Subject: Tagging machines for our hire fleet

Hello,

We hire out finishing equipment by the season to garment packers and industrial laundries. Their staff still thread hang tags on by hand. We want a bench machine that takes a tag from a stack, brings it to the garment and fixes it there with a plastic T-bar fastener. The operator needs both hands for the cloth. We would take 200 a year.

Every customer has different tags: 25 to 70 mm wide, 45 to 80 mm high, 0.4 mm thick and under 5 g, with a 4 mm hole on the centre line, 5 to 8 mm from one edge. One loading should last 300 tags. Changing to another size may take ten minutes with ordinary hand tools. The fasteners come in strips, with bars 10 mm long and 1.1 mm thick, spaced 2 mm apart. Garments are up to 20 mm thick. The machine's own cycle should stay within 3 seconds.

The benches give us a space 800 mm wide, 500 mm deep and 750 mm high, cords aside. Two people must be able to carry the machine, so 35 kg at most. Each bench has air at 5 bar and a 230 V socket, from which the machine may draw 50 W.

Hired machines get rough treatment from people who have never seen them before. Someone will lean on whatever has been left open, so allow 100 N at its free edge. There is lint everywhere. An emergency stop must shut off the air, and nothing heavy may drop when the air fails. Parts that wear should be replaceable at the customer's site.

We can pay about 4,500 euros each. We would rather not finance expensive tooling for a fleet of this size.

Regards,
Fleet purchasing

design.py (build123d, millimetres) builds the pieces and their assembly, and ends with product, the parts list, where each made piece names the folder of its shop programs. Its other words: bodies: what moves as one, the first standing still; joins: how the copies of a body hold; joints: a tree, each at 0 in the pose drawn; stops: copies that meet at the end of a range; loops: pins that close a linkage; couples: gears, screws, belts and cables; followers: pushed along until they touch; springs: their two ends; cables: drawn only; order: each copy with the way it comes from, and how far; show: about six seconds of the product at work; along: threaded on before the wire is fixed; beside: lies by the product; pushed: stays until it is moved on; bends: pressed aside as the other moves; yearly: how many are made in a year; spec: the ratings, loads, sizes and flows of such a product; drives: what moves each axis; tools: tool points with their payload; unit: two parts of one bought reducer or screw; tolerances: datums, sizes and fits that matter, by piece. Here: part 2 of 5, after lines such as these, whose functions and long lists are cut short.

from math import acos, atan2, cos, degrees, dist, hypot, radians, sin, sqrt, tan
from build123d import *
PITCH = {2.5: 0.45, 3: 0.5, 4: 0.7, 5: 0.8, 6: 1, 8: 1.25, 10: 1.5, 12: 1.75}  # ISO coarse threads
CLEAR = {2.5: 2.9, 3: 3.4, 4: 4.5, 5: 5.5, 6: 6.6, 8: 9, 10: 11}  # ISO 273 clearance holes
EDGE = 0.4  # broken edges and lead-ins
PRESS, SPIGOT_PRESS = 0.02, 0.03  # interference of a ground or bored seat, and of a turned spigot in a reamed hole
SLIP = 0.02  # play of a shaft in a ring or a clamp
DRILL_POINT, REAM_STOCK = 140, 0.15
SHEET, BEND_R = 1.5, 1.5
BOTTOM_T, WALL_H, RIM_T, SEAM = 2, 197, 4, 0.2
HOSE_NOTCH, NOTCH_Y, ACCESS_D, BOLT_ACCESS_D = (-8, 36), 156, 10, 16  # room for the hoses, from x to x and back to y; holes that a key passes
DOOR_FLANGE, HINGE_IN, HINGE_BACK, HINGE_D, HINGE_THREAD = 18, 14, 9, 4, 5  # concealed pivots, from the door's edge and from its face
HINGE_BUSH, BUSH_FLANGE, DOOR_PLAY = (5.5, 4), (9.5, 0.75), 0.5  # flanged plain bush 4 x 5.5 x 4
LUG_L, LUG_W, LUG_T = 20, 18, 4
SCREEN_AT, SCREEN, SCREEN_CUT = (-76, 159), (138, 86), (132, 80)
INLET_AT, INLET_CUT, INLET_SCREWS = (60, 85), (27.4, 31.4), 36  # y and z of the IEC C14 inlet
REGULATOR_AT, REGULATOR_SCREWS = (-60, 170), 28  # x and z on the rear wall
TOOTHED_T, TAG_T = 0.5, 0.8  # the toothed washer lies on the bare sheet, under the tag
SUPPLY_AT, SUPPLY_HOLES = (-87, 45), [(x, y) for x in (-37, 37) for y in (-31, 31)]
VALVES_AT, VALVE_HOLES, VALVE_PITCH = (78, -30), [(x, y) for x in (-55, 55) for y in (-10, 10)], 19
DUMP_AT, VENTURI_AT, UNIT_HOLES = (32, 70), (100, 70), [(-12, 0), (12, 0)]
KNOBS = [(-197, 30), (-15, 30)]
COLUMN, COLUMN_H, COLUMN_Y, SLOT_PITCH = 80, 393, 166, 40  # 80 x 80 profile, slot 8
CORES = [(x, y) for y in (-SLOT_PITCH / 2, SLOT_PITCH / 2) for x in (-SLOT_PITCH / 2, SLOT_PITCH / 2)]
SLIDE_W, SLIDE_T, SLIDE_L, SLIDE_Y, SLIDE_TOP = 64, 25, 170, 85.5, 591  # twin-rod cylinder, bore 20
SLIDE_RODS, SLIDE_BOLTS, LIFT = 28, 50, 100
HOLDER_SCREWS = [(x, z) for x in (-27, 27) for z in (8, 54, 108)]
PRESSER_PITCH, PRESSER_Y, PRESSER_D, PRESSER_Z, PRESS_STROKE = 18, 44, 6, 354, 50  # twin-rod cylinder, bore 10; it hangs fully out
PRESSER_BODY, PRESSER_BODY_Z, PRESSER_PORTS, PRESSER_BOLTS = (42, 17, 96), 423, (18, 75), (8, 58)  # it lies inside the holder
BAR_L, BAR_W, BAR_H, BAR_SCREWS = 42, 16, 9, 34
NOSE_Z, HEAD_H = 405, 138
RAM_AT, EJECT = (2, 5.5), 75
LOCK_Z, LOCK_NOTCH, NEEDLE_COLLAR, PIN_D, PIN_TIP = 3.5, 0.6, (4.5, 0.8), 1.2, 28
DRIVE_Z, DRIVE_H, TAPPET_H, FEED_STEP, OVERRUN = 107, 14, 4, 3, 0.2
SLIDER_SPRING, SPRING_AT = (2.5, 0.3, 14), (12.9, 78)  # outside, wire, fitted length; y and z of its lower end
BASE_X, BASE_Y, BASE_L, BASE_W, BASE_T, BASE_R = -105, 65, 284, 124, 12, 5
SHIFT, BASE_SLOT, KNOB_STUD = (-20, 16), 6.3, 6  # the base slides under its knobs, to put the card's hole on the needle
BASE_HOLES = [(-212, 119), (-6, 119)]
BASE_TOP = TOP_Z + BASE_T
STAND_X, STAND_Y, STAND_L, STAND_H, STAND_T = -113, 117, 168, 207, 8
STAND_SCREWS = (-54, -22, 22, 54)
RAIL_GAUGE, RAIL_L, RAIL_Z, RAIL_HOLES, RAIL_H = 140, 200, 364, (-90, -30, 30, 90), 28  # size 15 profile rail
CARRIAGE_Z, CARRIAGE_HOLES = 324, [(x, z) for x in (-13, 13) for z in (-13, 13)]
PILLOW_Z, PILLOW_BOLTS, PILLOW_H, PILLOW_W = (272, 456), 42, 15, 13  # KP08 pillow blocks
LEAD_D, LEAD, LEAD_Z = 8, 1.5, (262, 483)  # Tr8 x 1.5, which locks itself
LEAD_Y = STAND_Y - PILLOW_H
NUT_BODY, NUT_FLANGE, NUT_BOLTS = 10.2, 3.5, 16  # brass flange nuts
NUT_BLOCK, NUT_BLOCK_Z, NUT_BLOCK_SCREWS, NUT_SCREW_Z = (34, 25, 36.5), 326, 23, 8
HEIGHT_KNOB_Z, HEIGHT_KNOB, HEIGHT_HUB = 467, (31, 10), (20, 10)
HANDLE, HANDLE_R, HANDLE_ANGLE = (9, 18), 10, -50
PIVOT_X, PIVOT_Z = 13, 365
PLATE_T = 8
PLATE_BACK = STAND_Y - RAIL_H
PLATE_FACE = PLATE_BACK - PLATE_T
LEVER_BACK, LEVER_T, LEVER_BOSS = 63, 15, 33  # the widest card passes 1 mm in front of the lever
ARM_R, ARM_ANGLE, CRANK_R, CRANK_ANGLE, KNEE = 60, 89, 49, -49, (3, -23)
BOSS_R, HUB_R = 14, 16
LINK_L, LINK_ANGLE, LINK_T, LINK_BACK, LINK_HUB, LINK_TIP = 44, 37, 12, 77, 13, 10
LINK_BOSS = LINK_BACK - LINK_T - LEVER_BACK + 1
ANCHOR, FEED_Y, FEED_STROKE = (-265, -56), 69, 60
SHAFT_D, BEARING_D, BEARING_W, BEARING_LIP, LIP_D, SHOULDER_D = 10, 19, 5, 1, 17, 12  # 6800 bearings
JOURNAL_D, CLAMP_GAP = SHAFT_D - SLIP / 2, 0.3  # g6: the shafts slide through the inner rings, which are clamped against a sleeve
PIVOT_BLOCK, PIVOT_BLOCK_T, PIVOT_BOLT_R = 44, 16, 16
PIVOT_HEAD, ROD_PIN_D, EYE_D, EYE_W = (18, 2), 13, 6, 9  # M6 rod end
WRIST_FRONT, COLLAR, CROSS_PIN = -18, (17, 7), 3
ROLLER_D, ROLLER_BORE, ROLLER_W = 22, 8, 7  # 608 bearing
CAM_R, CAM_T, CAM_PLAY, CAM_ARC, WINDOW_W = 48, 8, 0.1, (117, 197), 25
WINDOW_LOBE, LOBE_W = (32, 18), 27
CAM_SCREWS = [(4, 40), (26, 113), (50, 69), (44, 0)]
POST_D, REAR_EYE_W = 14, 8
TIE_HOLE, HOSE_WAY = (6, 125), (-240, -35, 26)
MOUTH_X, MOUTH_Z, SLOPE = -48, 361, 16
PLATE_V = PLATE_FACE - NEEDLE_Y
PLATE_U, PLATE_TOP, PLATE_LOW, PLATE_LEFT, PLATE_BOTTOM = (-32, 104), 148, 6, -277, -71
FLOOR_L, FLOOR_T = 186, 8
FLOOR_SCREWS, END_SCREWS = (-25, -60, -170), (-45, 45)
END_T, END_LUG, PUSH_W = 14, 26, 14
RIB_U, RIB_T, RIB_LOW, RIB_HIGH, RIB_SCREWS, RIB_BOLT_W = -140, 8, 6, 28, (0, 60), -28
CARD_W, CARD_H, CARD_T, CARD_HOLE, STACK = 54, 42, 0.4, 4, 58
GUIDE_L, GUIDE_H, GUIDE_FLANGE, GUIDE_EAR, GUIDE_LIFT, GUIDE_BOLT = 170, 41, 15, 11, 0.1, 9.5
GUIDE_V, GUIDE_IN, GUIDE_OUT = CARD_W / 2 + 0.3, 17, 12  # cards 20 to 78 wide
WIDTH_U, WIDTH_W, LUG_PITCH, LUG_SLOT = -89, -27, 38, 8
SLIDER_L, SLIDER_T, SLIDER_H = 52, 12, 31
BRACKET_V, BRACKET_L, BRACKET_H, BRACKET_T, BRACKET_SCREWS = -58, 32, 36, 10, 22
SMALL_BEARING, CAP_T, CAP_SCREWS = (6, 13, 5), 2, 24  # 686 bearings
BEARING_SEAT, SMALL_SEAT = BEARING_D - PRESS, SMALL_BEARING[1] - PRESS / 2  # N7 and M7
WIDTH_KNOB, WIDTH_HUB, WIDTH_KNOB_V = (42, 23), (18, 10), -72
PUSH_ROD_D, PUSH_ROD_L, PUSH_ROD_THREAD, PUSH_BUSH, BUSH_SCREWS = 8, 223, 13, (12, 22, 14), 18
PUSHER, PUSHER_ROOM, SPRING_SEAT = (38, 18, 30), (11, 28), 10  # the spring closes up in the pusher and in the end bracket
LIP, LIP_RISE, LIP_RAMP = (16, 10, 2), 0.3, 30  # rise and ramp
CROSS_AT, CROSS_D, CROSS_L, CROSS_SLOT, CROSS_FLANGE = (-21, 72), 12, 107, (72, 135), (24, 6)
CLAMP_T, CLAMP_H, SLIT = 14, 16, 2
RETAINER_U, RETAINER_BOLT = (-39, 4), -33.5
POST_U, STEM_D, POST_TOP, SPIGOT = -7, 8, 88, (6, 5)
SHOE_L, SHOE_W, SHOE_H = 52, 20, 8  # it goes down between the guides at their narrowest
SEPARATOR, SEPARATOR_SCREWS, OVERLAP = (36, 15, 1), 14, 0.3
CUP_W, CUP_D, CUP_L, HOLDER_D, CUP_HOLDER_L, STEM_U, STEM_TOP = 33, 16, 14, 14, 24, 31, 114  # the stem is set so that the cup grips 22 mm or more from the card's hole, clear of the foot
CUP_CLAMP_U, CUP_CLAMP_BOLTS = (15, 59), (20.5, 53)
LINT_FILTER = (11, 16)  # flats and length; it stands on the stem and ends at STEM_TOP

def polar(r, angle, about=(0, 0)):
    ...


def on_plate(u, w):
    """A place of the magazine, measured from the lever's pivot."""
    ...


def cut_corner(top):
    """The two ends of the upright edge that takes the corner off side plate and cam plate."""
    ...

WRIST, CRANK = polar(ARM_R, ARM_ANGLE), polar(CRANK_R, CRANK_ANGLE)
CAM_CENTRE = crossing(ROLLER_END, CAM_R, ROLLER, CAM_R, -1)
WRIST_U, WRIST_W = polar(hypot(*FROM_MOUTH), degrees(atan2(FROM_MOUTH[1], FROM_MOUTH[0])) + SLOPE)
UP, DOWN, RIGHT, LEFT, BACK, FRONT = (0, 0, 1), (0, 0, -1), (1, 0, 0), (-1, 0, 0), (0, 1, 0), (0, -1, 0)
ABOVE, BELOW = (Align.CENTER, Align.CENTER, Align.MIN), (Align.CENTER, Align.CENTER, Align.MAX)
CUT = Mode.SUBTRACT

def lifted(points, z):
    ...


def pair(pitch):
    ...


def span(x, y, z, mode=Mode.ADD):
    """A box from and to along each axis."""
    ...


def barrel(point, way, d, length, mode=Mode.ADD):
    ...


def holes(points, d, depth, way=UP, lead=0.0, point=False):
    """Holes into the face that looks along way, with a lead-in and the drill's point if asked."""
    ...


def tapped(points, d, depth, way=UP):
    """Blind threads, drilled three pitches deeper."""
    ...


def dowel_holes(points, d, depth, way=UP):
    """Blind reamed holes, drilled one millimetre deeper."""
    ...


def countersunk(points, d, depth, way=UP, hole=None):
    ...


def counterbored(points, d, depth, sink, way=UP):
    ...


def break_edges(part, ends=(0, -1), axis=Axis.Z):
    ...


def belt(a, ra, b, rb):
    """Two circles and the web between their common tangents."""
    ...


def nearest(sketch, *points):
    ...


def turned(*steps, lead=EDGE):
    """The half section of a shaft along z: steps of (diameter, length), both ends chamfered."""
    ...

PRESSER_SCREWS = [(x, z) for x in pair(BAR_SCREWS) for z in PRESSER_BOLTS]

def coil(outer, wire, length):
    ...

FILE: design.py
PUSHER_SPRING = (10, 0.6, SPRING_SEAT + FLOOR_L - STACK - PUSHER[0] + PUSHER_ROOM[1])  # outside, wire, fitted length


def make_slider_spring():
    return coil(*SLIDER_SPRING)


def make_pusher_spring():
    return coil(*PUSHER_SPRING)


# ---------------------------------------------------------------- Feeder stand
def make_feeder_base():
    with BuildPart() as base:
        with BuildSketch():
            RectangleRounded(BASE_L, BASE_W, BASE_R)
        extrude(amount=BASE_T)
        break_edges(base)
        with BuildSketch():
            with Locations(*[(x - BASE_X - sum(SHIFT) / 2, y - BASE_Y) for x, y in KNOBS]):
                SlotOverall(SHIFT[1] - SHIFT[0] + KNOB_STUD, BASE_SLOT)
        extrude(amount=BASE_T, mode=CUT)
        counterbored([(STAND_X - BASE_X + x, STAND_Y + STAND_T / 2 - BASE_Y, 0) for x in STAND_SCREWS], 4, BASE_T, 5, DOWN)
        holes([(x - BASE_X, y - BASE_Y, BASE_T) for x, y in BASE_HOLES], 5, BASE_T)
    return base.part


RAIL_SCREWS = [(x, RAIL_Z + z - BASE_TOP) for x in pair(RAIL_GAUGE) for z in RAIL_HOLES]
PILLOW_SCREWS = [(x, z - BASE_TOP) for z in PILLOW_Z for x in pair(PILLOW_BOLTS)]


def make_upright():
    with BuildPart() as plate:
        Box(STAND_L, STAND_H, STAND_T, align=(Align.CENTER, Align.MIN, Align.MIN))
        break_edges(plate)
        holes(lifted(RAIL_SCREWS + PILLOW_SCREWS, STAND_T), 4, STAND_T)
        tapped([(x, 0, STAND_T / 2) for x in STAND_SCREWS], 4, 8, FRONT)
    return plate.part


def make_nut_block():
    """The height screw stands on the z axis."""
    length, width, height = NUT_BLOCK
    with BuildPart() as block:
        with Locations((0, PLATE_BACK - LEAD_Y, 0)):
            Box(length, width, height, align=(Align.CENTER, Align.MIN, Align.MIN))
        break_edges(block)
        holes([(0, 0, height)], NUT_BODY + 0.1, height, lead=EDGE)
        holes([(0, y, height) for y in pair(NUT_BOLTS)], CLEAR[3], height)
        tapped([(x, PLATE_BACK - LEAD_Y, NUT_SCREW_Z) for x in pair(NUT_BLOCK_SCREWS)], 4, 9, FRONT)
    return block.part


def make_height_knob():
    height = HEIGHT_HUB[1] + HEIGHT_KNOB[1]
    with BuildPart() as knob:
        revolve(turned(HEIGHT_HUB, HEIGHT_KNOB, lead=1), Axis.Z)  # the rim is knurled
        dowel_holes([(0, 0, 0)], LEAD_D, LEAD_Z[1] - HEIGHT_KNOB_Z, DOWN)
        holes([(0, HEIGHT_HUB[0] / 2, HEIGHT_HUB[1] / 2)], 4, HEIGHT_HUB[0] / 2, BACK)
        holes([(*polar(HANDLE_R, HANDLE_ANGLE), height)], SPIGOT[0], SPIGOT[1] + 1, lead=EDGE)
        holes([(*polar(HANDLE_R, HANDLE_ANGLE), height)], SPIGOT[0] - REAM_STOCK, SPIGOT[1] + 2, point=True)
    return knob.part


def make_crank_handle():
    with BuildPart() as handle:
        revolve(turned((SPIGOT[0] + SPIGOT_PRESS, SPIGOT[1]), HANDLE), Axis.Z)
    return handle.part


# ---------------------------------------------------------------- Side plate and pick arm
CARRIAGE_SCREWS = [(STAND_X + rail + x - PIVOT_X, CARRIAGE_Z + z - PIVOT_Z) for rail in pair(RAIL_GAUGE) for x, z in CARRIAGE_HOLES]
NUT_SCREWS = [(STAND_X + x - PIVOT_X, NUT_BLOCK_Z + NUT_SCREW_Z - PIVOT_Z) for x in pair(NUT_BLOCK_SCREWS)]
PIVOT_SCREWS = [polar(PIVOT_BOLT_R, a) for a in (135, 225, 315)]
PIVOT_DOWELS = [polar(PIVOT_BOLT_R, a) for a in (90, 270)]
MAGAZINE_SCREWS = [on_plate(u, -FLOOR_T / 2) for u in FLOOR_SCREWS] + [on_plate(RIB_U, RIB_BOLT_W)]


def cam_line():
    return Edge.make_three_point_arc(*[(*polar(CAM_R, a, CAM_CENTRE), 0) for a in (CAM_ARC[0], 180, CAM_ARC[1])])


def make_side_plate():
    """Carries magazine, arm and cylinder; the lever's pivot is its origin."""
    lean = tan(radians(SLOPE))
    right, inner, shoulder = on_plate(PLATE_U[1], 0), on_plate(PLATE_U[0], PLATE_LOW), on_plate(-FLOOR_L, PLATE_LOW)
    corners = [(PLATE_LEFT, PLATE_BOTTOM), (right[0] + (PLATE_BOTTOM - right[1]) * lean, PLATE_BOTTOM), *cut_corner(PLATE_TOP), on_plate(PLATE_U[0], PLATE_TOP),
               inner, shoulder, (PLATE_LEFT, shoulder[1])]
    with BuildPart() as plate:
        with BuildSketch() as outline:
            Polygon(*corners, align=None)
            fillet(nearest(outline, *corners[:2], corners[4], corners[-1]), 3)
            fillet(nearest(outline, *corners[2:4], inner, shoulder), 10)
        extrude(amount=PLATE_T)
        break_edges(plate, [-1])
        with BuildSketch():
            SlotArc(cam_line(), WINDOW_W)
            belt(polar(CAM_R, 190, CAM_CENTRE), WINDOW_W / 2 - 0.5, WINDOW_LOBE, LOBE_W / 2)
            with Locations(on_plate(CROSS_AT[0], sum(CROSS_SLOT) / 2)):
                SlotCenterToCenter(CROSS_SLOT[1] - CROSS_SLOT[0] - 0.4, 6.4, rotation=90 - SLOPE)
        extrude(amount=PLATE_T, mode=CUT)
        countersunk(lifted(CARRIAGE_SCREWS + NUT_SCREWS, PLATE_T), 4, PLATE_T)
        holes(lifted(PIVOT_SCREWS + [TIE_HOLE], PLATE_T), CLEAR[4], PLATE_T)
        countersunk(lifted(MAGAZINE_SCREWS, 0), 4, PLATE_T, DOWN)
        holes(lifted(PIVOT_DOWELS, PLATE_T), 3, PLATE_T)
        holes(lifted(CAM_SCREWS, PLATE_T), 4, PLATE_T)
        holes([(*ANCHOR, PLATE_T)], 5, PLATE_T)
        holes([(0, 0, PLATE_T)], LIP_D, PLATE_T)
        holes([(*HOSE_WAY[:2], PLATE_T)], HOSE_WAY[2], PLATE_T, lead=EDGE)
        holes([(*on_plate(WIDTH_U, WIDTH_W), PLATE_T)], SMALL_SEAT, SMALL_BEARING[2], lead=EDGE)
        holes([(*on_plate(WIDTH_U, WIDTH_W), PLATE_T)], SMALL_BEARING[1] - 2, PLATE_T)
    return plate.part


def make_cam_plate():
    """The roller climbs this arc and runs back down it, which turns the card level."""
    with BuildPart() as cam:
        with BuildSketch() as outline:
            Polygon(on_plate(90, 24), on_plate(PLATE_U[1], 24), *cut_corner(PLATE_TOP - 1), on_plate(42, PLATE_TOP - 1), on_plate(42, 55), align=None)
            fillet(outline.vertices(), 9)
            SlotArc(cam_line(), ROLLER_D + CAM_PLAY, mode=CUT)
        extrude(amount=CAM_T)
        holes(lifted(CAM_SCREWS, CAM_T), CLEAR[4], CAM_T)
    return cam.part


def make_pivot_block():
    with BuildPart() as block:
        with BuildSketch():
            RegularPolygon(PIVOT_BLOCK / 2, 8, major_radius=False, rotation=22.5)
        extrude(amount=PIVOT_BLOCK_T)
        break_edges(block)
        holes([(0, 0, 0)], BEARING_SEAT, PIVOT_BLOCK_T - BEARING_LIP, DOWN, lead=EDGE)
        holes([(0, 0, 0)], LIP_D, PIVOT_BLOCK_T, DOWN)
        tapped(lifted(PIVOT_SCREWS, 0), 4, 9, DOWN)
        dowel_holes(lifted(PIVOT_DOWELS, 0), 3, 7, DOWN)
    return block.part


def make_lever():
    with BuildPart() as lever:
        with BuildSketch() as outline:
            belt((0, 0), HUB_R, WRIST, BOSS_R)
            belt((0, 0), HUB_R, KNEE, BOSS_R + 1)
            belt(KNEE, BOSS_R + 1, CRANK, BOSS_R)
            fillet(nearest(outline, (KNEE[0] + BOSS_R + 1, KNEE[1] + 8)), 7)
        extrude(amount=LEVER_T)
        break_edges(lever, [0])
        barrel((*WRIST, 0.5 * LEVER_T), UP, 2 * BOSS_R, LEVER_BOSS - 0.5 * LEVER_T)
        break_edges(lever, [-1])
        holes([(*WRIST, LEVER_BOSS)], BEARING_SEAT, LEVER_BOSS - BEARING_LIP, lead=EDGE)
        holes([(*WRIST, LEVER_BOSS)], LIP_D, LEVER_BOSS)
        holes([(0, 0, LEVER_T)], PIVOT_HEAD[0] + 0.2, PIVOT_HEAD[1])  # the shaft's head lies flush
        holes([(0, 0, LEVER_T - PIVOT_HEAD[1])], SHOULDER_D, LEVER_T, lead=EDGE)
        holes([(*CRANK, LEVER_T)], ROD_PIN_D, LEVER_T, lead=EDGE)
        for angle in ROD_PIN_SCREWS:
            holes([(*polar(BOSS_R + 1, angle, CRANK), LEVER_T / 2)], 4, BOSS_R, (*polar(1, angle), 0))
    return lever.part


ROD_PIN_SCREWS = (-24, 66)
PIVOT_NECK = PLATE_FACE - PIVOT_BLOCK_T + BEARING_LIP - LEVER_BACK + LEVER_T - PIVOT_HEAD[1]
PIVOT_JOURNAL = PIVOT_BLOCK_T - BEARING_LIP
ROD_PIN_NECK = FEED_Y - EYE_W / 2 - LEVER_BACK
ROLLER_Y = PLATE_BACK + (CAM_T - ROLLER_W) / 2


def make_pivot_shaft():
    with BuildPart() as shaft:
        revolve(turned((JOURNAL_D, PIVOT_JOURNAL - CLAMP_GAP), (SHOULDER_D + 2 * PRESS, PIVOT_NECK), PIVOT_HEAD), Axis.Z)
        tapped([(0, 0, 0)], 6, 10, DOWN)
    return shaft.part


PIVOT_SPACING, WRIST_SPACING = (length - BEARING_LIP - 2 * BEARING_W for length in (PIVOT_BLOCK_T, LEVER_BOSS))


def spacer(length, outside=BEARING_D - 0.2, bore=LIP_D - 1):
    """Between the outer rings of two bearings; a sleeve of the same length stands between their inner rings."""
    with BuildPart() as ring:
        revolve(turned((outside, length)), Axis.Z)
        holes([(0, 0, length)], bore, length)
    return ring.part


def make_pivot_spacer():
    return spacer(PIVOT_SPACING)


def make_pivot_sleeve():
    return spacer(PIVOT_SPACING, SHOULDER_D + 1, SHAFT_D + 0.1)


def make_wrist_spacer():
    return spacer(WRIST_SPACING)


def make_wrist_sleeve():
    return spacer(WRIST_SPACING, SHOULDER_D + 1, SHAFT_D + 0.1)


def make_rod_pin():
    with BuildPart() as pin:
        revolve(turned((EYE_D - SLIP, EYE_W + 0.1), (EYE_D + 3, ROD_PIN_NECK), (ROD_PIN_D - SLIP, LEVER_T)), Axis.Z)
        tapped([(0, 0, 0)], 3, 8, DOWN)
    return pin.part


def make_wrist_shaft():
    with BuildPart() as shaft:
        revolve(turned((JOURNAL_D, LINK_BACK - WRIST_FRONT)), Axis.Z)
        holes([(0, SHAFT_D / 2, LINK_T / 2)], CROSS_PIN, SHAFT_D, BACK)
    return shaft.part


def make_wrist_collar():
    with BuildPart() as collar:
        revolve(turned((SHOULDER_D, 1), (COLLAR[0], COLLAR[1] - 1), lead=0.3), Axis.Z)
        holes([(0, 0, COLLAR[1])], SHAFT_D + SLIP, COLLAR[1])
        holes([(COLLAR[0] / 2, 0, COLLAR[1] / 2 + 0.5)], 3, COLLAR[0] / 2, RIGHT)
    return collar.part


def make_follower_link():
    with BuildPart() as link:
        with BuildSketch():
            belt((0, 0), LINK_HUB, (LINK_L, 0), LINK_TIP)
        extrude(amount=LINK_T)
        break_edges(link)
        barrel((0, 0, LINK_T), UP, SHOULDER_D + 0.8, LINK_BOSS)  # bears on the inner ring
        holes([(0, 0, 0)], SHAFT_D + SLIP, 2 * LINK_T, DOWN, lead=EDGE)
        holes([(LINK_L, 0, 0)], SHAFT_D, LINK_T, DOWN, lead=EDGE)
        holes([(0, LINK_HUB, LINK_T / 2)], CROSS_PIN, 2 * LINK_HUB, BACK)
        holes([(LINK_L, -LINK_TIP - 0.5, LINK_T / 2)], 4, LINK_TIP, FRONT)
    return link.part


def make_roller_pin():
    with BuildPart() as pin:
        revolve(turned((ROLLER_BORE, ROLLER_W), (SHOULDER_D, ROLLER_Y - LINK_BACK), (SHAFT_D - SLIP, LINK_T + 1)), Axis.Z)
        tapped([(0, 0, 0)], 4, 9, DOWN)
    return pin.part


def make_cylinder_post():
    length = PLATE_FACE - FEED_Y - REAR_EYE_W / 2 - 0.1
    with BuildPart() as post:
        revolve(turned((POST_D, length)), Axis.Z)
        holes([(0, 0, length)], EYE_D + 0.1, length)
    return post.part


def make_cup_clamp():
    """Drawn along the magazine's u, v and w; slit at both ends, for the wrist shaft and for the stem."""
    shaft, stem = (WRIST_U, 0, 0), (STEM_U, 0, CLAMP_H / 2)
    with BuildPart() as clamp:
        span(CUP_CLAMP_U, pair(CLAMP_T), pair(CLAMP_H))
        break_edges(clamp, axis=Axis.Y)
        holes([(shaft[0], -CLAMP_T / 2, 0)], SHAFT_D + SLIP, CLAMP_T, FRONT, lead=EDGE)
        holes([stem], STEM_D + SLIP, CLAMP_H, lead=EDGE)
        span((WRIST_U, CUP_CLAMP_U[1]), pair(CLAMP_T), pair(SLIT), CUT)
        span((CUP_CLAMP_U[0], STEM_U), pair(SLIT / 2), pair(CLAMP_H), CUT)
        holes([(CUP_CLAMP_BOLTS[1], 0, CLAMP_H / 2)], 4, CLAMP_H)
        counterbored([(CUP_CLAMP_BOLTS[1], 0, CLAMP_H / 2)], 4, CLAMP_H / 2, 4)
        holes([(CUP_CLAMP_BOLTS[0], -CLAMP_T / 2, 0)], 4, CLAMP_T, FRONT)
        counterbored([(CUP_CLAMP_BOLTS[0], -CLAMP_T / 2, 0)], 4, CLAMP_T / 2, 3, FRONT)
    return clamp.part


STEM_Z = CUP_W + HOLDER_D / 2 - SPIGOT[1]


def make_cup_stem():
    """A tube: the vacuum comes down it."""
    length = STEM_TOP - LINT_FILTER[1] - STEM_Z
    with BuildPart() as stem:
        revolve(turned((SPIGOT[0] + SPIGOT_PRESS, SPIGOT[1]), (STEM_D, length - SPIGOT[1]), lead=0.3), Axis.Z)
        holes([(0, 0, length)], 4, length)
        holes([(0, 0, length)], 5 - PITCH[5], 9)
        holes([(0, 0, length)], 5, 6)
    return stem.part


def make_cup_holder():
    with BuildPart() as holder:
        revolve(turned((HOLDER_D, CUP_HOLDER_L)), Axis.Z)
        holes([(0, 0, 0)], 5, 6, DOWN)
        holes([(0, 0, 0)], 5 - PITCH[5], STEM_U - CUP_L, DOWN)
        dowel_holes([(-HOLDER_D / 2, 0, STEM_U - CUP_L)], SPIGOT[0], HOLDER_D / 2 + 2.5, LEFT)
    return holder.part


# ---------------------------------------------------------------- Magazine
LUGS_U = [WIDTH_U + u for u in pair(LUG_PITCH)]
SLIDER_V = GUIDE_V + GUIDE_BOLT
BRACKET_BOLTS = [(WIDTH_U + u, BRACKET_V - BRACKET_T / 2) for u in pair(BRACKET_SCREWS)]


def make_magazine_floor():
    """Its edge at the mouth stays sharp, so that no card drops in behind the lip."""
    with BuildPart() as floor:
        with BuildSketch():
            Rectangle(FLOOR_L, 2 * PLATE_V, align=(Align.MAX, Align.CENTER))
        extrude(amount=-FLOOR_T)
        chamfer(floor.edges().group_by(Axis.Z)[-1].sort_by(Axis.X)[:3], EDGE)
        with BuildSketch():  # the near corner is rounded
            with Locations((0, -PLATE_V)):
                Rectangle(6, 6)
            with Locations((-3, 3 - PLATE_V)):
                Circle(3, mode=CUT)
        extrude(amount=-FLOOR_T, mode=CUT)
        with BuildSketch():
            with Locations(*[(u, side * (SLIDER_V + (GUIDE_OUT - GUIDE_IN) / 2)) for u in LUGS_U for side in (-1, 1)]):
                SlotOverall(GUIDE_IN + GUIDE_OUT + SLIDER_T, LUG_SLOT, rotation=90)
        extrude(amount=-FLOOR_T, mode=CUT)
        holes(lifted(BRACKET_BOLTS, 0), CLEAR[4], FLOOR_T)
        countersunk([(RIB_U, v, 0) for v in RIB_SCREWS], 4, FLOOR_T)
        tapped([(u, PLATE_V, -FLOOR_T / 2) for u in FLOOR_SCREWS], 4, 9, BACK)
        tapped([(-FLOOR_L, v, -FLOOR_T / 2) for v in END_SCREWS], 4, 8, LEFT)
        tapped([(0, v, -FLOOR_T / 2) for v in pair(LIP[0] / 2)], 3, 7, RIGHT)
    return floor.part


def make_floor_rib():
    """Drawn in the magazine's v and w."""
    with BuildPart() as rib:
        with BuildSketch():
            Polygon((3 - PLATE_V, -FLOOR_T - RIB_LOW), (PLATE_V - 20, -FLOOR_T - RIB_HIGH), (PLATE_V, -FLOOR_T - RIB_HIGH), (PLATE_V, -FLOOR_T), (3 - PLATE_V, -FLOOR_T), align=None)
        extrude(amount=RIB_T)
        break_edges(rib)
        tapped([(v, -FLOOR_T, RIB_T / 2) for v in RIB_SCREWS], 4, 9, BACK)
        tapped([(PLATE_V, RIB_BOLT_W, RIB_T / 2)], 4, 9, RIGHT)
    return rib.part


def make_end_bracket():
    """Drawn in the magazine's v and w."""
    with BuildPart() as bracket:
        with BuildSketch() as outline:
            Rectangle(2 * PLATE_V - 1, FLOOR_T, align=(Align.CENTER, Align.MAX))
            Rectangle(END_LUG, PUSH_W, align=(Align.CENTER, Align.MIN))
            with Locations((0, PUSH_W)):
                Circle(END_LUG / 2)
            fillet(nearest(outline, *[(v, 0) for v in pair(END_LUG)]), 6)
        extrude(amount=END_T)
        break_edges(bracket)
        holes([(0, PUSH_W, 0)], PUSH_BUSH[0], END_T, DOWN, lead=EDGE)
        holes([(v, -FLOOR_T / 2, 0) for v in END_SCREWS], CLEAR[4], END_T, DOWN)
        counterbored([(v, PUSH_W, END_T) for v in pair(BUSH_SCREWS)], 2.5, END_T, 3)
    return bracket.part


def side_guide(side):
    """An angle whose inner face lies on y = 0, with its foot and an ear at the mouth folded outward."""
    bend = BEND_R + SHEET
    with BuildPart() as guide:
        with BuildSketch(Plane.YZ.offset(-bend - 2)) as section:
            Rectangle(GUIDE_FLANGE, GUIDE_H, align=Align.MIN)
            fillet(nearest(section, (0, 0)), bend)
            with Locations((SHEET, SHEET)):
                RectangleRounded(2 * GUIDE_FLANGE, 2 * GUIDE_H, BEND_R, align=Align.MIN, mode=CUT)
        extrude(amount=bend + 2 - GUIDE_L)
        with BuildSketch(Plane.XY.offset(bend + 1)) as ear:
            with Locations((-bend - 2, 0)):
                Rectangle(bend + 2, GUIDE_EAR, align=Align.MIN)
            fillet(nearest(ear, (0, 0)), bend)
            with Locations((-SHEET, SHEET)):
                RectangleRounded(GUIDE_EAR, 2 * GUIDE_EAR, BEND_R, align=(Align.MAX, Align.MIN), mode=CUT)
        extrude(amount=GUIDE_H - bend - 1)
        fillet(guide.edges().filter_by(Axis.Y).group_by(Axis.Z)[-1].sort_by(Axis.X)[0], 3)
        with BuildSketch():  # each guide shifts 3 mm on its slider, which centres the card's hole on the needle
            with Locations(*[(u, GUIDE_FLANGE) for u in LUGS_U]):
                SlotCenterToCenter(2 * (GUIDE_FLANGE - GUIDE_BOLT), CLEAR[4], rotation=90)
        extrude(amount=SHEET, mode=CUT)
        holes([(0, GUIDE_EAR - 3.5, GUIDE_H - 9)], 2.5, SHEET, RIGHT)
        if side < 0:
            mirror(about=Plane.XZ, mode=Mode.REPLACE)
    return guide.part


def make_far_guide():
    return side_guide(1)


def make_near_guide():
    return side_guide(-1)


def make_guide_slider():
    """Its two lugs run in the floor's slots and carry a guide."""
    top = -FLOOR_T - 0.1
    with BuildPart() as slider:
        span(pair(SLIDER_L), pair(SLIDER_T), (top - SLIDER_H, top))
        with BuildSketch(Plane.XY.offset(top)):
            with GridLocations(LUG_PITCH, 0, 2, 1):
                SlotOverall(SLIDER_T, LUG_SLOT - 0.15, rotation=90)
        extrude(amount=GUIDE_LIFT - top)
        tapped([(u, 0, GUIDE_LIFT) for u in pair(LUG_PITCH)], 4, 10)
        holes([(0, SLIDER_T / 2, WIDTH_W)], NUT_BODY + 0.1, SLIDER_T, BACK)
        holes([(u, SLIDER_T / 2, WIDTH_W) for u in pair(NUT_BOLTS)], CLEAR[3], SLIDER_T, BACK)
    return slider.part


def bracket_outline(top):
    """Seen from the front, with the width screw at the origin."""
    with BuildSketch() as outline:
        with Locations((0, top)):
            Rectangle(BRACKET_L, BRACKET_H + top + WIDTH_W + FLOOR_T, align=(Align.CENTER, Align.MAX))
        fillet(outline.vertices().group_by(Axis.Y)[0], 8)
    return outline.sketch


def make_screw_bracket():
    top = -FLOOR_T - WIDTH_W
    with BuildPart() as bracket:
        extrude(bracket_outline(top), amount=BRACKET_T)
        break_edges(bracket)
        holes([(0, 0, BRACKET_T)], SMALL_SEAT, SMALL_BEARING[2], lead=EDGE)
        holes([(0, 0, BRACKET_T)], SMALL_BEARING[1] - 2, BRACKET_T)
        holes([(0, y, BRACKET_T) for y in pair(CAP_SCREWS)], 3, BRACKET_T)
        tapped([(x, top, BRACKET_T / 2) for x in pair(BRACKET_SCREWS)], 4, 9, BACK)
    return bracket.part


def make_bearing_cap():
    with BuildPart() as cap:
        extrude(bracket_outline(-FLOOR_T - WIDTH_W - 2), amount=CAP_T)
        fillet(cap.edges().filter_by(Axis.Z).group_by(Axis.Y)[-1], 3)
        holes([(0, 0, CAP_T)], SMALL_BEARING[1] - 2, CAP_T)
        holes([(0, y, CAP_T) for y in pair(CAP_SCREWS)], CLEAR[3], CAP_T)
    return cap.part


def make_width_knob():
    with BuildPart() as knob:
        revolve(turned(WIDTH_HUB, WIDTH_KNOB, lead=1), Axis.Z)  # the rim is knurled
        dowel_holes([(0, 0, 0)], SMALL_BEARING[0], 20, DOWN)
        holes([(0, -WIDTH_HUB[0] / 2, WIDTH_HUB[1] / 2)], 4, WIDTH_HUB[0] / 2, FRONT)
    return knob.part


def make_stack_pusher():
    length, width, height = PUSHER
    with BuildPart() as pusher:
        span((-length, 0), pair(width), (0.2, height))
        break_edges(pusher, axis=Axis.X)
        holes([(-length, 0, PUSH_W)], *PUSHER_ROOM, LEFT)  # the spring closes up in here
        holes([(-length, 0, PUSH_W)], PUSH_ROD_D, length, LEFT)
    return pusher.part


def make_pusher_rod():
    with BuildPart() as rod:
        revolve(turned((PUSH_ROD_D, PUSH_ROD_L), lead=0.8), Axis.Z)  # M8 at both ends
    return rod.part


LIP_CREST = LIP_RISE / tan(radians(LIP_RAMP))


def make_card_lip():
    """Holds the stack's lower edge on a low ramp, and falls away behind it more steeply than the cup sinks."""
    width, height, thick = LIP
    with BuildPart() as lip:
        with BuildSketch() as outline:
            with Locations((0, LIP_RISE)):
                Rectangle(width, height, align=(Align.CENTER, Align.MAX))
            fillet(outline.vertices().group_by(Axis.Y)[0], 1.5)
            with Locations(*[(v, -FLOOR_T / 2) for v in pair(width / 2)]):
                Circle(CLEAR[3] / 2, mode=CUT)
        extrude(amount=thick)
        with BuildSketch(Plane.YZ):
            Polygon((0, 0), (1, 0), (1, thick), (LIP_RISE - (thick - LIP_CREST) * tan(radians(LIP_RAMP)), thick), (LIP_RISE, LIP_CREST), align=None)
        extrude(amount=width, both=True, mode=CUT)
    return lip.part


def make_cross_rod():
    with BuildPart() as rod:
        revolve(turned((CROSS_D, CROSS_L)), Axis.Z)
        tapped([(0, 0, 0)], 6, 12, DOWN)
    return rod.part


CROSS_SEAT = 3


def make_rod_flange():
    with BuildPart() as flange:
        revolve(turned(CROSS_FLANGE, lead=1), Axis.Z)
        holes([(0, 0, CROSS_FLANGE[1])], CLEAR[6], CROSS_FLANGE[1])
        holes([(0, 0, CROSS_FLANGE[1])], CROSS_D + 0.1, CROSS_FLANGE[1] - CROSS_SEAT)
    return flange.part


def make_retainer_clamp():
    with BuildPart() as clamp:
        span(RETAINER_U, pair(CLAMP_T), pair(CLAMP_H + 2))
        break_edges(clamp, axis=Axis.Y)
        top = CLAMP_H / 2 + 1
        holes([(CROSS_AT[0], -CLAMP_T / 2, 0)], CROSS_D + 0.05, CLAMP_T, FRONT, lead=EDGE)
        span((RETAINER_U[0], CROSS_AT[0]), pair(CLAMP_T), pair(SLIT), CUT)
        holes([(POST_U, 0, top)], STEM_D + 0.05, 2 * top, lead=EDGE)
        holes([(RETAINER_BOLT, 0, top)], 4, 2 * top)
        counterbored([(RETAINER_BOLT, 0, top)], 4, top, 4)
        holes([(POST_U, -CLAMP_T / 2, 0)], 4, CLAMP_T / 2, FRONT)
    return clamp.part


SHOE_W0 = CARD_H + 0.2
POST_Z = SHOE_W0 + SHOE_H - SPIGOT[1]


def make_retainer_post():
    with BuildPart() as post:
        revolve(turned((SPIGOT[0] + SPIGOT_PRESS, SPIGOT[1]), (STEM_D, POST_TOP - POST_Z - SPIGOT[1])), Axis.Z)
    return post.part


def make_retainer_shoe():
    """Lies over the front of the stack; its tail is bevelled on both sides."""
    with BuildPart() as shoe:
        with BuildSketch(Plane.XZ):
            Polygon((0, 0), (0, SHOE_H), (12 - SHOE_L, SHOE_H), (-SHOE_L, SHOE_H - 3), (-SHOE_L, 1.5), (6 - SHOE_L, 0), align=None)
        extrude(amount=SHOE_W / 2, both=True)
        holes([(POST_U, 0, SHOE_H)], SPIGOT[0], SHOE_H, lead=EDGE)
        tapped([(0, v, SHOE_H / 2) for v in pair(SEPARATOR_SCREWS)], 3, 6, RIGHT)
    return shoe.part

def make_separator():
    """Overlaps the cards' top edge each side of the cup: only the card that is pulled bends past."""
    width, height, thick = SEPARATOR
    with BuildPart() as plate:
        with BuildSketch():
            with Locations((0, CARD_H - OVERLAP)):
                RectangleRounded(width, height, 1, align=(Align.CENTER, Align.MIN))
            with Locations((0, CUP_W)):
                Circle(CUP_D / 2 + 1.5, mode=CUT)
            with Locations(*[(v, SHOE_W0 + SHOE_H / 2) for v in pair(SEPARATOR_SCREWS)]):
                Circle(CLEAR[3] / 2, mode=CUT)
        extrude(amount=thick)
    return plate.part


# ---------------------------------------------------------------- Standard parts
CAP_HEAD = {2.5: (4.5, 2), 3: (5.5, 2.5), 4: (7, 3), 5: (8.5, 4), 6: (10, 5), 8: (13, 6)}  # ISO 4762 head and key


def hexagon(z, flats, height, mode=Mode.ADD):
    extrude(Pos(Z=z) * Face(Wire.make_polygon([(*polar(flats / sqrt(3), 60 * k), 0) for k in range(6)])), amount=height, mode=mode)


def rings(*profile):
    """A half section of (radius, z) points, for a revolve about z."""
    with BuildSketch(Plane.XZ) as half:
        Polygon(*profile, align=None)
    return half.sketch


def make_cap_screw(d, length):
    head, key = CAP_HEAD[d]
    with BuildPart() as screw:
        revolve(rings((0, -length), (0.39 * d, -length), (d / 2, 0.12 * d - length), (d / 2, 0), (head / 2, 0), (head / 2, 0.9 * d), (head / 2 - 0.09 * d, d), (0, d)), Axis.Z)
        hexagon(0.45 * d, key, d, CUT)
    return screw.part


def make_sunk_screw(d, length):
    with BuildPart() as screw:
        revolve(rings((0, -length), (0.39 * d, -length), (d / 2, 0.12 * d - length), (d / 2, -0.62 * d), (1.12 * d, 0), (0, 0)), Axis.Z)
        hexagon(-0.44 * d, 0.5 * d + 0.5, d, CUT)
    return screw.part


def make_button_screw(d, length):
    with BuildPart() as screw:
        revolve(rings((0, -length), (0.39 * d, -length), (d / 2, 0.12 * d - length), (d / 2, 0), (0.875 * d, 0), (0.875 * d, 0.1 * d), (0.7 * d, 0.38 * d), (0.42 * d, 0.55 * d), (0, 0.55 * d)), Axis.Z)
        hexagon(0.2 * d, 2 * d / 3, d, CUT)
    return screw.part


def make_hex_screw(d, length, flats, height):
    with BuildPart() as screw:
        revolve(rings((0, -length), (0.4 * d, -length), (d / 2, 0.1 * d - length), (d / 2, 0), (0, 0)), Axis.Z)
        hexagon(0, flats, height)
    return screw.part


def make_set_screw(d, length):
    with BuildPart() as screw:
        revolve(rings((0, -length), (0.39 * d, -length), (d / 2, 0.12 * d - length), (d / 2, 0), (0, 0)), Axis.Z)
        hexagon(-0.39 * length, d / 2, length, CUT)
    return screw.part


def make_shoulder_screw(d, length, thread, thread_l):
    """The shoulder seats on z = 0."""
    with BuildPart() as screw:
        revolve(turned((thread, thread_l), (d - SLIP, length), (d + 4, 0.7 * d)).moved(Pos(Z=-thread_l)), Axis.Z)
        hexagon(length + 0.25 * d, 3, d, CUT)
    return screw.part


def make_pilot_screw():
    """The door's pivot: its head seats on z = 0, and its plain point runs in the bush."""
    head, key = CAP_HEAD[HINGE_THREAD]
    with BuildPart() as screw:
        revolve(turned((HINGE_D - SLIP, HINGE_BUSH[1] + 1), (HINGE_THREAD, LUG_T), (head, HINGE_THREAD)).moved(Pos(Z=-HINGE_BUSH[1] - 1 - LUG_T)), Axis.Z)
        hexagon(0.45 * HINGE_THREAD, key, HINGE_THREAD, CUT)
    return screw.part


def make_nut(d, flats, height):
    with BuildPart() as nut:
        hexagon(0, flats, height)
        barrel((0, 0, 0), UP, d, height, CUT)
    return nut.part


def make_sleeve(bore, *steps):
    """Washers, pins, bushes and press-in parts: steps of (diameter, from z, to z)."""
    with BuildPart() as sleeve:
        for d, low, high in steps:
            barrel((0, 0, low), UP, d, high - low)
        if bore:
            Cylinder(bore / 2, 200, mode=CUT)
    return sleeve.part


def make_washer(bore, outside, thickness):
    return make_sleeve(bore, (outside, 0, thickness))


def make_dowel(d, length):
    with BuildPart() as pin:
        revolve(turned((d, length), lead=0.2), Axis.Z)
    return pin.part


def make_inner_ring(bore, outside, width):
    return make_washer(bore, bore + 0.32 * (outside - bore), width)


def make_outer_ring(bore, outside, width):
    inner, rim = (bore + 0.32 * (outside - bore)) / 2 + 0.1, outside / 2 - 0.1 * (outside - bore)
    with BuildPart() as ring:
        revolve(rings((inner, 0.3), (rim, 0.3), (rim, 0), (outside / 2, 0), (outside / 2, width), (rim, width), (rim, width - 0.3), (inner, width - 0.3)), Axis.Z)
    return ring.part


def make_slot_nut(d):
    """For slot 8; it bears under the lips on z = 0, and the slot runs along y."""
    with BuildPart() as nut:
        with BuildSketch(Plane.XZ):
            side = [(3.9, 1.2), (3.9, 0), (6.75, 0), (6.75, -4), (4.8, -6.4)]
            Polygon(*side, *[(-x, z) for x, z in side[::-1]], align=None)
        extrude(amount=11, both=True)
        holes([(0, 0, 1.2)], d, 8)
    return nut.part


# ---------------------------------------------------------------- Bought units
def make_foot_base():
    with BuildPart() as foot:
        revolve(rings((0, 0), (24, 0), (26, 2), (26, 16), (16, 30), (5, 30), (5, 16), (0, 16)), Axis.Z)
    return foot.part


def make_foot_stud():
    return make_sleeve(0, (10, 16, 58))


def make_hole_plug():
    """Its head lies under z = 0; four barbed legs spring out behind the sheet."""
    r = BOLT_ACCESS_D / 2
    with BuildPart() as plug:
        revolve(rings((0, -1.5), (r + 2, -1.5), (r + 2, 0), (r - 0.1, 0), (r - 0.1, BOTTOM_T), (r + 0.3, BOTTOM_T), (r - 0.5, 7), (r - 0.8, 7), (r - 0.8, 0), (0, 0)), Axis.Z)
        with PolarLocations(0, 2, angular_range=180):
            Box(3 * r, 4, 7, align=ABOVE, mode=CUT)
    return plug.part


def make_star_grip(d, hub, hole, hole_depth):
    with BuildPart() as grip:
        with BuildSketch(Plane.XY.offset(10)) as star:
            Circle(d / 2)
            with PolarLocations(0.6 * d, 6):
                Circle(0.21 * d, mode=CUT)
            fillet(star.vertices(), 0.07 * d)
        extrude(amount=11)
        fillet(grip.faces().sort_by(Axis.Z)[-1].edges(), 1.5)
        barrel((0, 0, 0), UP, hub, 10)
        holes([(0, 0, 0)], hole, hole_depth, DOWN)
    return grip.part


def make_star_stud(length):
    return make_sleeve(0, (7, 0, 12), (6, -length, 0))


def make_screen():
    with BuildPart() as screen:
        with BuildSketch():
            RectangleRounded(*SCREEN, 3)
        extrude(amount=5)
        chamfer(screen.faces().sort_by(Axis.Z)[-1].edges(), 1.5)
        with BuildSketch(Plane.XY.offset(5)):
            Rectangle(104, 62)
        extrude(amount=-2.5, taper=45, mode=CUT)
        holes([(58, y, 5) for y in (-12, 0, 12)], 2.5, 0.5)  # status lamps
        with BuildSketch():
            RectangleRounded(SCREEN_CUT[0] - 0.6, SCREEN_CUT[1] - 0.6, 1)
        extrude(amount=-32)
        for side in (-1, 1):
            holes([(side * (SCREEN_CUT[0] / 2 - 0.3), 0, -10)], 3, 7, (side, 0, 0))
    return screen.part


def make_screen_glass():
    with BuildPart() as glass:
        Box(98, 56, 0.4, align=ABOVE)
    return glass.part


def make_screen_clamp():
    """Screwed to the screen's side, it bears on the back of the door."""
    with BuildPart() as clamp:
        span((SHEET - 10, 5), pair(24), (0, 5))
        holes([(0, 0, 5)], CLEAR[3], 5)
    return clamp.part


ROCKER_TABS = [(x, y) for y in pair(7) for x in pair(8)]


def make_rocker_switch():
    with BuildPart() as switch:
        revolve(rings((0, -14), (9.6, -14), (9.6, -6), (10, -5), (10, 0), (11.5, 0), (11.5, 1.2), (10.5, 2), (0, 2)), Axis.Z)
        with Locations(Location((0, 0, 1), (10, 0, 0))):
            Cylinder(8.3, 2.8, align=ABOVE)
        with BuildSketch(Plane.XZ):  # barbs
            for side in (-1, 1):
                Polygon((side * 9, -SHEET), (side * 10.5, -SHEET), (side * 9, -9), align=None)
        extrude(amount=1.2, both=True)
        with Locations(*lifted(ROCKER_TABS, -14)):
            Box(4.8, 0.8, 8, align=BELOW)
    return switch.part


def make_push_button():
    with BuildPart() as button:
        revolve(rings((0, -26), (7, -26), (7, -15), (8, -15), (8, 0), (9, 0), (9, 1), (7.5, 2), (6.3, 2), (6.3, 1), (6, 1), (6, 2.3), (0, 2.3)), Axis.Z)
        for x in pair(8):
            span((x - 0.3, x + 0.3), pair(2.8), (-33, -26))
    return button.part


def make_stop_body():
    with BuildPart() as body:
        revolve(rings((0, -14), (8, -14), (8, 0), (10.5, 0), (10.5, 6), (0, 6)), Axis.Z)
        span(pair(11), pair(11), (-28, -14))
        for x in pair(6):
            span((x - 0.3, x + 0.3), pair(8), (-34, -28))
    return body.part


def make_stop_head():
    with BuildPart() as head:
        revolve(rings((0, 6), (10, 6), (10.5, 14), (14.5, 17), (14.5, 26), (0, 26)), Axis.Z)
        fillet(head.edges().group_by(Axis.Z)[-1], 3.5)
    return head.part


def make_mains_inlet():
    """IEC C14 with a fuse drawer."""
    with BuildPart() as inlet:
        with BuildSketch():
            RectangleRounded(44, 34, 5)
        extrude(amount=3)
        span(pair(INLET_CUT[0] - 0.8), pair(INLET_CUT[1] - 0.8), (-20, 0))
        span(pair(23), (-3, 13), (-15, 3), CUT)
        for x in (-7, 0, 7):
            span((x - 0.4, x + 0.4), (3, 7.8), (-27, -20))
        holes([(x, 0, 3) for x in pair(INLET_SCREWS)], CLEAR[3], 3)
    return inlet.part


def make_cord_socket():
    with BuildPart() as socket:
        span(pair(23 + 2 * PRESS), (-3, 13), (-15, 3))
        span(pair(25), (-4, 14), (3, 28))
        barrel((0, 5, 28), UP, 11, 16)
    return socket.part


def make_mains_plug():
    with BuildPart() as plug:
        revolve(rings((0, 0), (18, 0), (18, 18), (11, 36), (5, 52), (0, 52)), Axis.Z)
        for x in pair(19):
            barrel((x, 0, 0), DOWN, 4.8, 19)
    return plug.part


PEDAL_BASE, HOOD_H = (170, 132), 125


def make_pedal():
    """Under its hood; the cable leaves along -x."""
    length, width = PEDAL_BASE
    with BuildPart() as pedal:
        with BuildSketch(Plane.YZ) as hood:
            Rectangle(width, HOOD_H, align=(Align.CENTER, Align.MIN))
            fillet(hood.vertices().group_by(Axis.Y)[-1], 18)
            RectangleRounded(width - 6, 2 * HOOD_H - 6, 15, mode=CUT)
        extrude(amount=72, both=True)
        with BuildSketch():
            RectangleRounded(length, width, 6)
        extrude(amount=3)
        with BuildSketch(Plane.XZ) as side:
            Polygon((-60, 0), (60, 0), (60, 34), (-60, 24), align=None)
            fillet(side.vertices().sort_by(Axis.Y)[2:], 5)
        extrude(amount=45, both=True)
        barrel((-60, 0, 10), LEFT, 12, length / 2 - 60)
    return pedal.part


def make_regulator():
    """Filter-regulator with shut-off cock, bowl and gauge; its bracket lies on y = 0."""
    with BuildPart() as unit:
        span(pair(40), (0, 45), pair(36))
        barrel((0, 25, 18), UP, 30, 32)
        barrel((0, 25, -18), DOWN, 34, 62)
        barrel((0, 25, -80), DOWN, 9, 14)
        barrel((0, 45, 0), BACK, 36, 16)
        barrel((-20, 28, 0), LEFT, 16, 36)
        span((-48, -30), (25, 31), (7, 20))
        barrel((20, 28, 0), RIGHT, 13, 18)
        holes([(x, 0, 0) for x in pair(REGULATOR_SCREWS)], 4, 9, FRONT)
    return unit.part


TERMINALS = [-15 + 9.5 * k for k in range(5)]


def make_power_supply():
    with BuildPart() as supply:
        Box(99, 82, 30, align=ABOVE)
        span((-50, -32.5), (-25, 42), (16, 30), CUT)
        for y in TERMINALS:
            barrel((-42, y, 16), UP, 6, 2)
        with Locations((8, 0, 30)), GridLocations(9, 9, 7, 7):
            Cylinder(2, 2, mode=CUT)
        holes(lifted(SUPPLY_HOLES, 0), 3, 3, DOWN)
    return supply.part


def make_terminal_cover():
    """Shut all round the supply's terminals; each wire enters by a notch of its own."""
    with BuildPart() as cover:
        span((-49.5, -32.5), (-25, 41), (16, 23.5))
        span((-48, -32.5), (-23.5, 39.5), (16, 22), CUT)
        with Locations(*[(-49.5, y, 16) for y in TERMINALS]):
            Box(4, 3, 3.2, align=ABOVE, mode=CUT)
    return cover.part


RECEPTACLE_L = 16


def make_receptacle():
    """Insulated all round; it grips a tab of 4.8 x 0.8."""
    with BuildPart() as sleeve:
        Box(7.5, 4, RECEPTACLE_L, align=ABOVE)
        fillet(sleeve.edges().filter_by(Axis.Z), 1)
        Box(4.8, 0.8 - 2 * PRESS, 8.5, align=ABOVE, mode=CUT)
    return sleeve.part


CLIP_EYE = 5.5


def make_cable_clip():
    with BuildPart() as clip:
        Box(19, 19, 1.5, align=ABOVE)
        span(pair(6), pair(10), (0, 2 * CLIP_EYE - 0.5))
        holes([(3, 0, CLIP_EYE)], 7, 6, RIGHT)
    return clip.part


def make_manifold():
    with BuildPart() as manifold:
        Box(120, 50, 22, align=ABOVE)
        barrel((DUMP_AT[0] - VALVES_AT[0], 25, 13), BACK, 13, 12)
        for x in (15, 40):
            barrel((x, 25, 11), BACK, 12, 16)  # silencers
        holes(lifted(VALVE_HOLES, 0), 4, 8, DOWN)
    return manifold.part


def make_valve():
    with BuildPart() as valve:
        Box(18, 60, 27, align=ABOVE)
        for y in pair(19):
            barrel((0, y, 27), UP, 11, 12)
    return valve.part


def make_valve_coil():
    with BuildPart() as winding:
        span(pair(17), (-62, -30), (2, 26))
        span(pair(15), (-58, -42), (26, 40))
    return winding.part


def make_dump_valve():
    with BuildPart() as valve:
        Box(40, 18, 27, align=ABOVE)
        span(pair(22), pair(17), (27, 55))
        for way in (FRONT, BACK):
            barrel((0, 9 * way[1], 13), way, 13, 12)
        barrel((-20, 0, 13), LEFT, 12, 14)
        barrel((16, 0, 27), UP, 6, 7)  # needle of the soft start
        holes(lifted(UNIT_HOLES, 0), 4, 8, DOWN)
    return valve.part


def make_venturi():
    with BuildPart() as venturi:
        Box(44, 18, 24, align=ABOVE)
        for x in (-15, -1):
            barrel((x, 0, 24), UP, 11, 12)
        span((8, 22), pair(16), (24, 44))  # vacuum switch
        barrel((22, 0, 12), RIGHT, 13, 18)
        holes(lifted(UNIT_HOLES, 0), 4, 8, DOWN)
    return venturi.part


def make_ring_terminal():
    with BuildPart() as tag:
        Cylinder(4, TAG_T, align=ABOVE)
        span((0, 8), pair(3.5), (0, TAG_T))
        barrel((7, 0, 2.2), RIGHT, 4.4, 9)
        holes([(0, 0, TAG_T)], 4.3, TAG_T)
    return tag.part


def make_column_cap():
    with BuildPart() as cap:
        with BuildSketch():
            RectangleRounded(COLUMN - 3, COLUMN - 3, 3)
        extrude(amount=3)
        chamfer(cap.faces().sort_by(Axis.Z)[-1].edges(), 1.5)
        for x, y in CORES:
            barrel((x, y, 0), DOWN, 8 - PITCH[8] + 0.1, 8)
    return cap.part


def make_throttle():
    """One-way flow control, M5 to 4 mm tube; the tube leaves along x."""
    with BuildPart() as throttle:
        revolve(rings((0, -4), (2.5, -4), (2.5, 0), (4, 0), (4, 2), (5, 2), (5, 12), (2, 12), (2, 17), (3.2, 17), (3.2, 22), (0, 22)), Axis.Z)
        hexagon(12, 7.5, 3)
        barrel((0, 0, 7), RIGHT, 9.4, 16)
        barrel((16, 0, 7), RIGHT, 6, 1.5)
        barrel((17.5, 0, 7), RIGHT, 9.4, 1.2)
    return throttle.part


def make_elbow(neck=0):
    with BuildPart() as elbow:
        revolve(rings((0, -4), (2.5, -4), (2.5, 0), (3.8, 0), (3.8, neck + 9.8), (0, neck + 9.8)), Axis.Z)
        hexagon(neck, 8, 2)
        barrel((0, 0, neck + 6), RIGHT, 7.2, 14)
        holes([(0, 0, -4)], 2.5, neck + 10, DOWN)
    return elbow.part


SLIDE_PORTS, SLIDE_GAP, SLIDE_PLATE = (-44, -161), 13, 12
SLIDE_HOLES = [(x, -SLIDE_T / 2, z - SLIDE_L) for x, z in HOLDER_SCREWS]


def make_lift_body():
    """Twin-rod cylinder; the rods leave its top face, z = 0."""
    with BuildPart() as body:
        Box(SLIDE_W, SLIDE_T, SLIDE_L, align=BELOW)
        chamfer(body.edges().filter_by(Axis.Z), 0.8)
        for x in pair(SLIDE_RODS):
            holes([(x, 0, 0)], 10.1, 45)
            holes([(x, 0, -42)], 20, LIFT + 18)
        span((22, 24.2), (-SLIDE_T, 1.5 - SLIDE_T / 2), (-SLIDE_L, 0), CUT)
        span((-2, 2), (SLIDE_T / 2 - 4, SLIDE_T), (-SLIDE_L, 0), CUT)  # switch groove
        holes(SLIDE_HOLES, 4, 9, FRONT)
        holes([(0, -SLIDE_T / 2, -29)], 9.5, 5, FRONT)
        barrel((0, 5 - SLIDE_T / 2, -29), FRONT, 7, 3.5)  # head of a screw of its own
        holes([(0, 1.5 - SLIDE_T / 2, -29)], 3.4, 2.5, FRONT)
        holes([(SLIDE_W / 2, y, z) for y in pair(9) for z in (-29, -89)], 3.3, 5, RIGHT)
        holes([(SLIDE_W / 2, 0, SLIDE_PORTS[0])], 5, 5, RIGHT)  # for the hand valve
        holes([(SLIDE_W / 2, 0, SLIDE_PORTS[1])], 5, 2, RIGHT)  # plugged port
        holes([(-SLIDE_W / 2, 0, z) for z in SLIDE_PORTS], 5, 5, LEFT)
    return body.part


def make_lift_rods():
    with BuildPart() as rods:
        span(pair(SLIDE_W - 2), pair(SLIDE_T - 2), (SLIDE_GAP, SLIDE_GAP + SLIDE_PLATE))
        span(pair(SLIDE_W), pair(5), (SLIDE_GAP, SLIDE_GAP + 2), CUT)
        for x in pair(SLIDE_RODS):
            barrel((x, 0, SLIDE_GAP + 3), DOWN, 10, SLIDE_GAP + 3 + 42 + LIFT)
            barrel((x, 0, -42 - LIFT), DOWN, 19.8, 18)  # pistons
        barrel((0, 0, SLIDE_GAP + 3), DOWN, 6, SLIDE_GAP)  # bumper bolt
        hexagon(0.2, 10, 3)
        holes([(x, 1 - SLIDE_T / 2, SLIDE_GAP + 6) for x in pair(SLIDE_BOLTS)], 4, 4, FRONT)
        holes([(SLIDE_RODS / 2, 1 - SLIDE_T / 2, SLIDE_GAP + 6)], 7, 3, FRONT)
        holes([(x, 0, SLIDE_GAP + SLIDE_PLATE) for x in pair(SLIDE_BOLTS)], 5, 9)
    return rods.part


def make_hand_valve():
    """Its button lets out the air that holds the lift up; it closes itself."""
    with BuildPart() as valve:
        revolve(rings((0, -4), (2.5, -4), (2.5, 0), (3.8, 0), (3.8, 12), (3, 12), (3, 15), (0, 15)), Axis.Z)
        hexagon(0, 8, 4)
    return valve.part


PRESSER_BORE, PISTON, ELBOW_NECKS = 10, (30, 10), (11, 19)  # the pistons' lowest place and their length; necks that reach through the holder


def make_presser_body():
    """Twin-rod cylinder; the rods leave its lower face, z = 0."""
    width, thick, length = PRESSER_BODY
    with BuildPart() as body:
        Box(*PRESSER_BODY, align=ABOVE)
        chamfer(body.edges().filter_by(Axis.Z), 0.5)
        for x in pair(PRESSER_PITCH):
            barrel((x, 0, 0), UP, PRESSER_D + 0.1, PISTON[0], CUT)
            barrel((x, 0, PISTON[0]), UP, PRESSER_BORE, PISTON[1] + PRESS_STROKE, CUT)
        span((-2, 2), (thick / 2 - 4, thick), (0, length), CUT)  # switch groove
        holes([(x, thick / 2, z) for x, z in PRESSER_SCREWS], CLEAR[3], thick, BACK)
        holes([(x, thick / 2, z) for x, z in PRESSER_SCREWS], 6, 3, BACK)
        holes([(-width / 2, 0, z) for z in PRESSER_PORTS], 5, 5, LEFT)
    return body.part


def make_presser_rods():
    """The underside of the end plate is z = 0."""
    rod = PRESSER_BODY_Z + PISTON[0] - PRESSER_Z
    with BuildPart() as rods:
        Box(BAR_L, BAR_W, BAR_H, align=ABOVE)
        break_edges(rods)
        for x in pair(PRESSER_PITCH):
            barrel((x, 0, 0), UP, PRESSER_D, rod)
            barrel((x, 0, rod), UP, PRESSER_BORE - 0.2, PISTON[1])
        holes([(x, 0, BAR_H) for x in pair(BAR_SCREWS)], CLEAR[3], BAR_H)
        holes([(x, -BAR_W / 2, BAR_H / 2) for x in pair(PRESSER_PITCH + 4)], 3, 1.5, FRONT)  # its set screws
    return rods.part


def make_reed_switch(width):
    with BuildPart() as switch:
        Box(22, width, width, align=ABOVE)
    return switch.part


EJECTOR_PORTS = (8, 116)


def make_ejector_barrel():
    with BuildPart() as body:
        for low, high in ((0, 14), (111, 121)):
            span(pair(12), pair(14), (low, high))
        chamfer(body.edges().filter_by(Axis.Z), 1)
        barrel((0, 0, 14), UP, 11.6, 97)
        barrel((0, 0, 0), DOWN, 8, 8)
        barrel((0, 0, -8), UP, 4.1, 30, CUT)
        barrel((0, 0, 15), UP, 10, EJECT + 15, CUT)
        holes([(0, -7, z) for z in EJECTOR_PORTS], 5, 4.5, FRONT)
    return body.part


ROD_TIP = DRIVE_Z + 2 - HEAD_H


def make_ejector_rod():
    return make_sleeve(0, (4, ROD_TIP, EJECT + 15), (9.8, EJECT + 15, EJECT + 30))


def make_ejector_pin():
    return make_sleeve(0, (PIN_D, PIN_TIP, DRIVE_Z + 10))
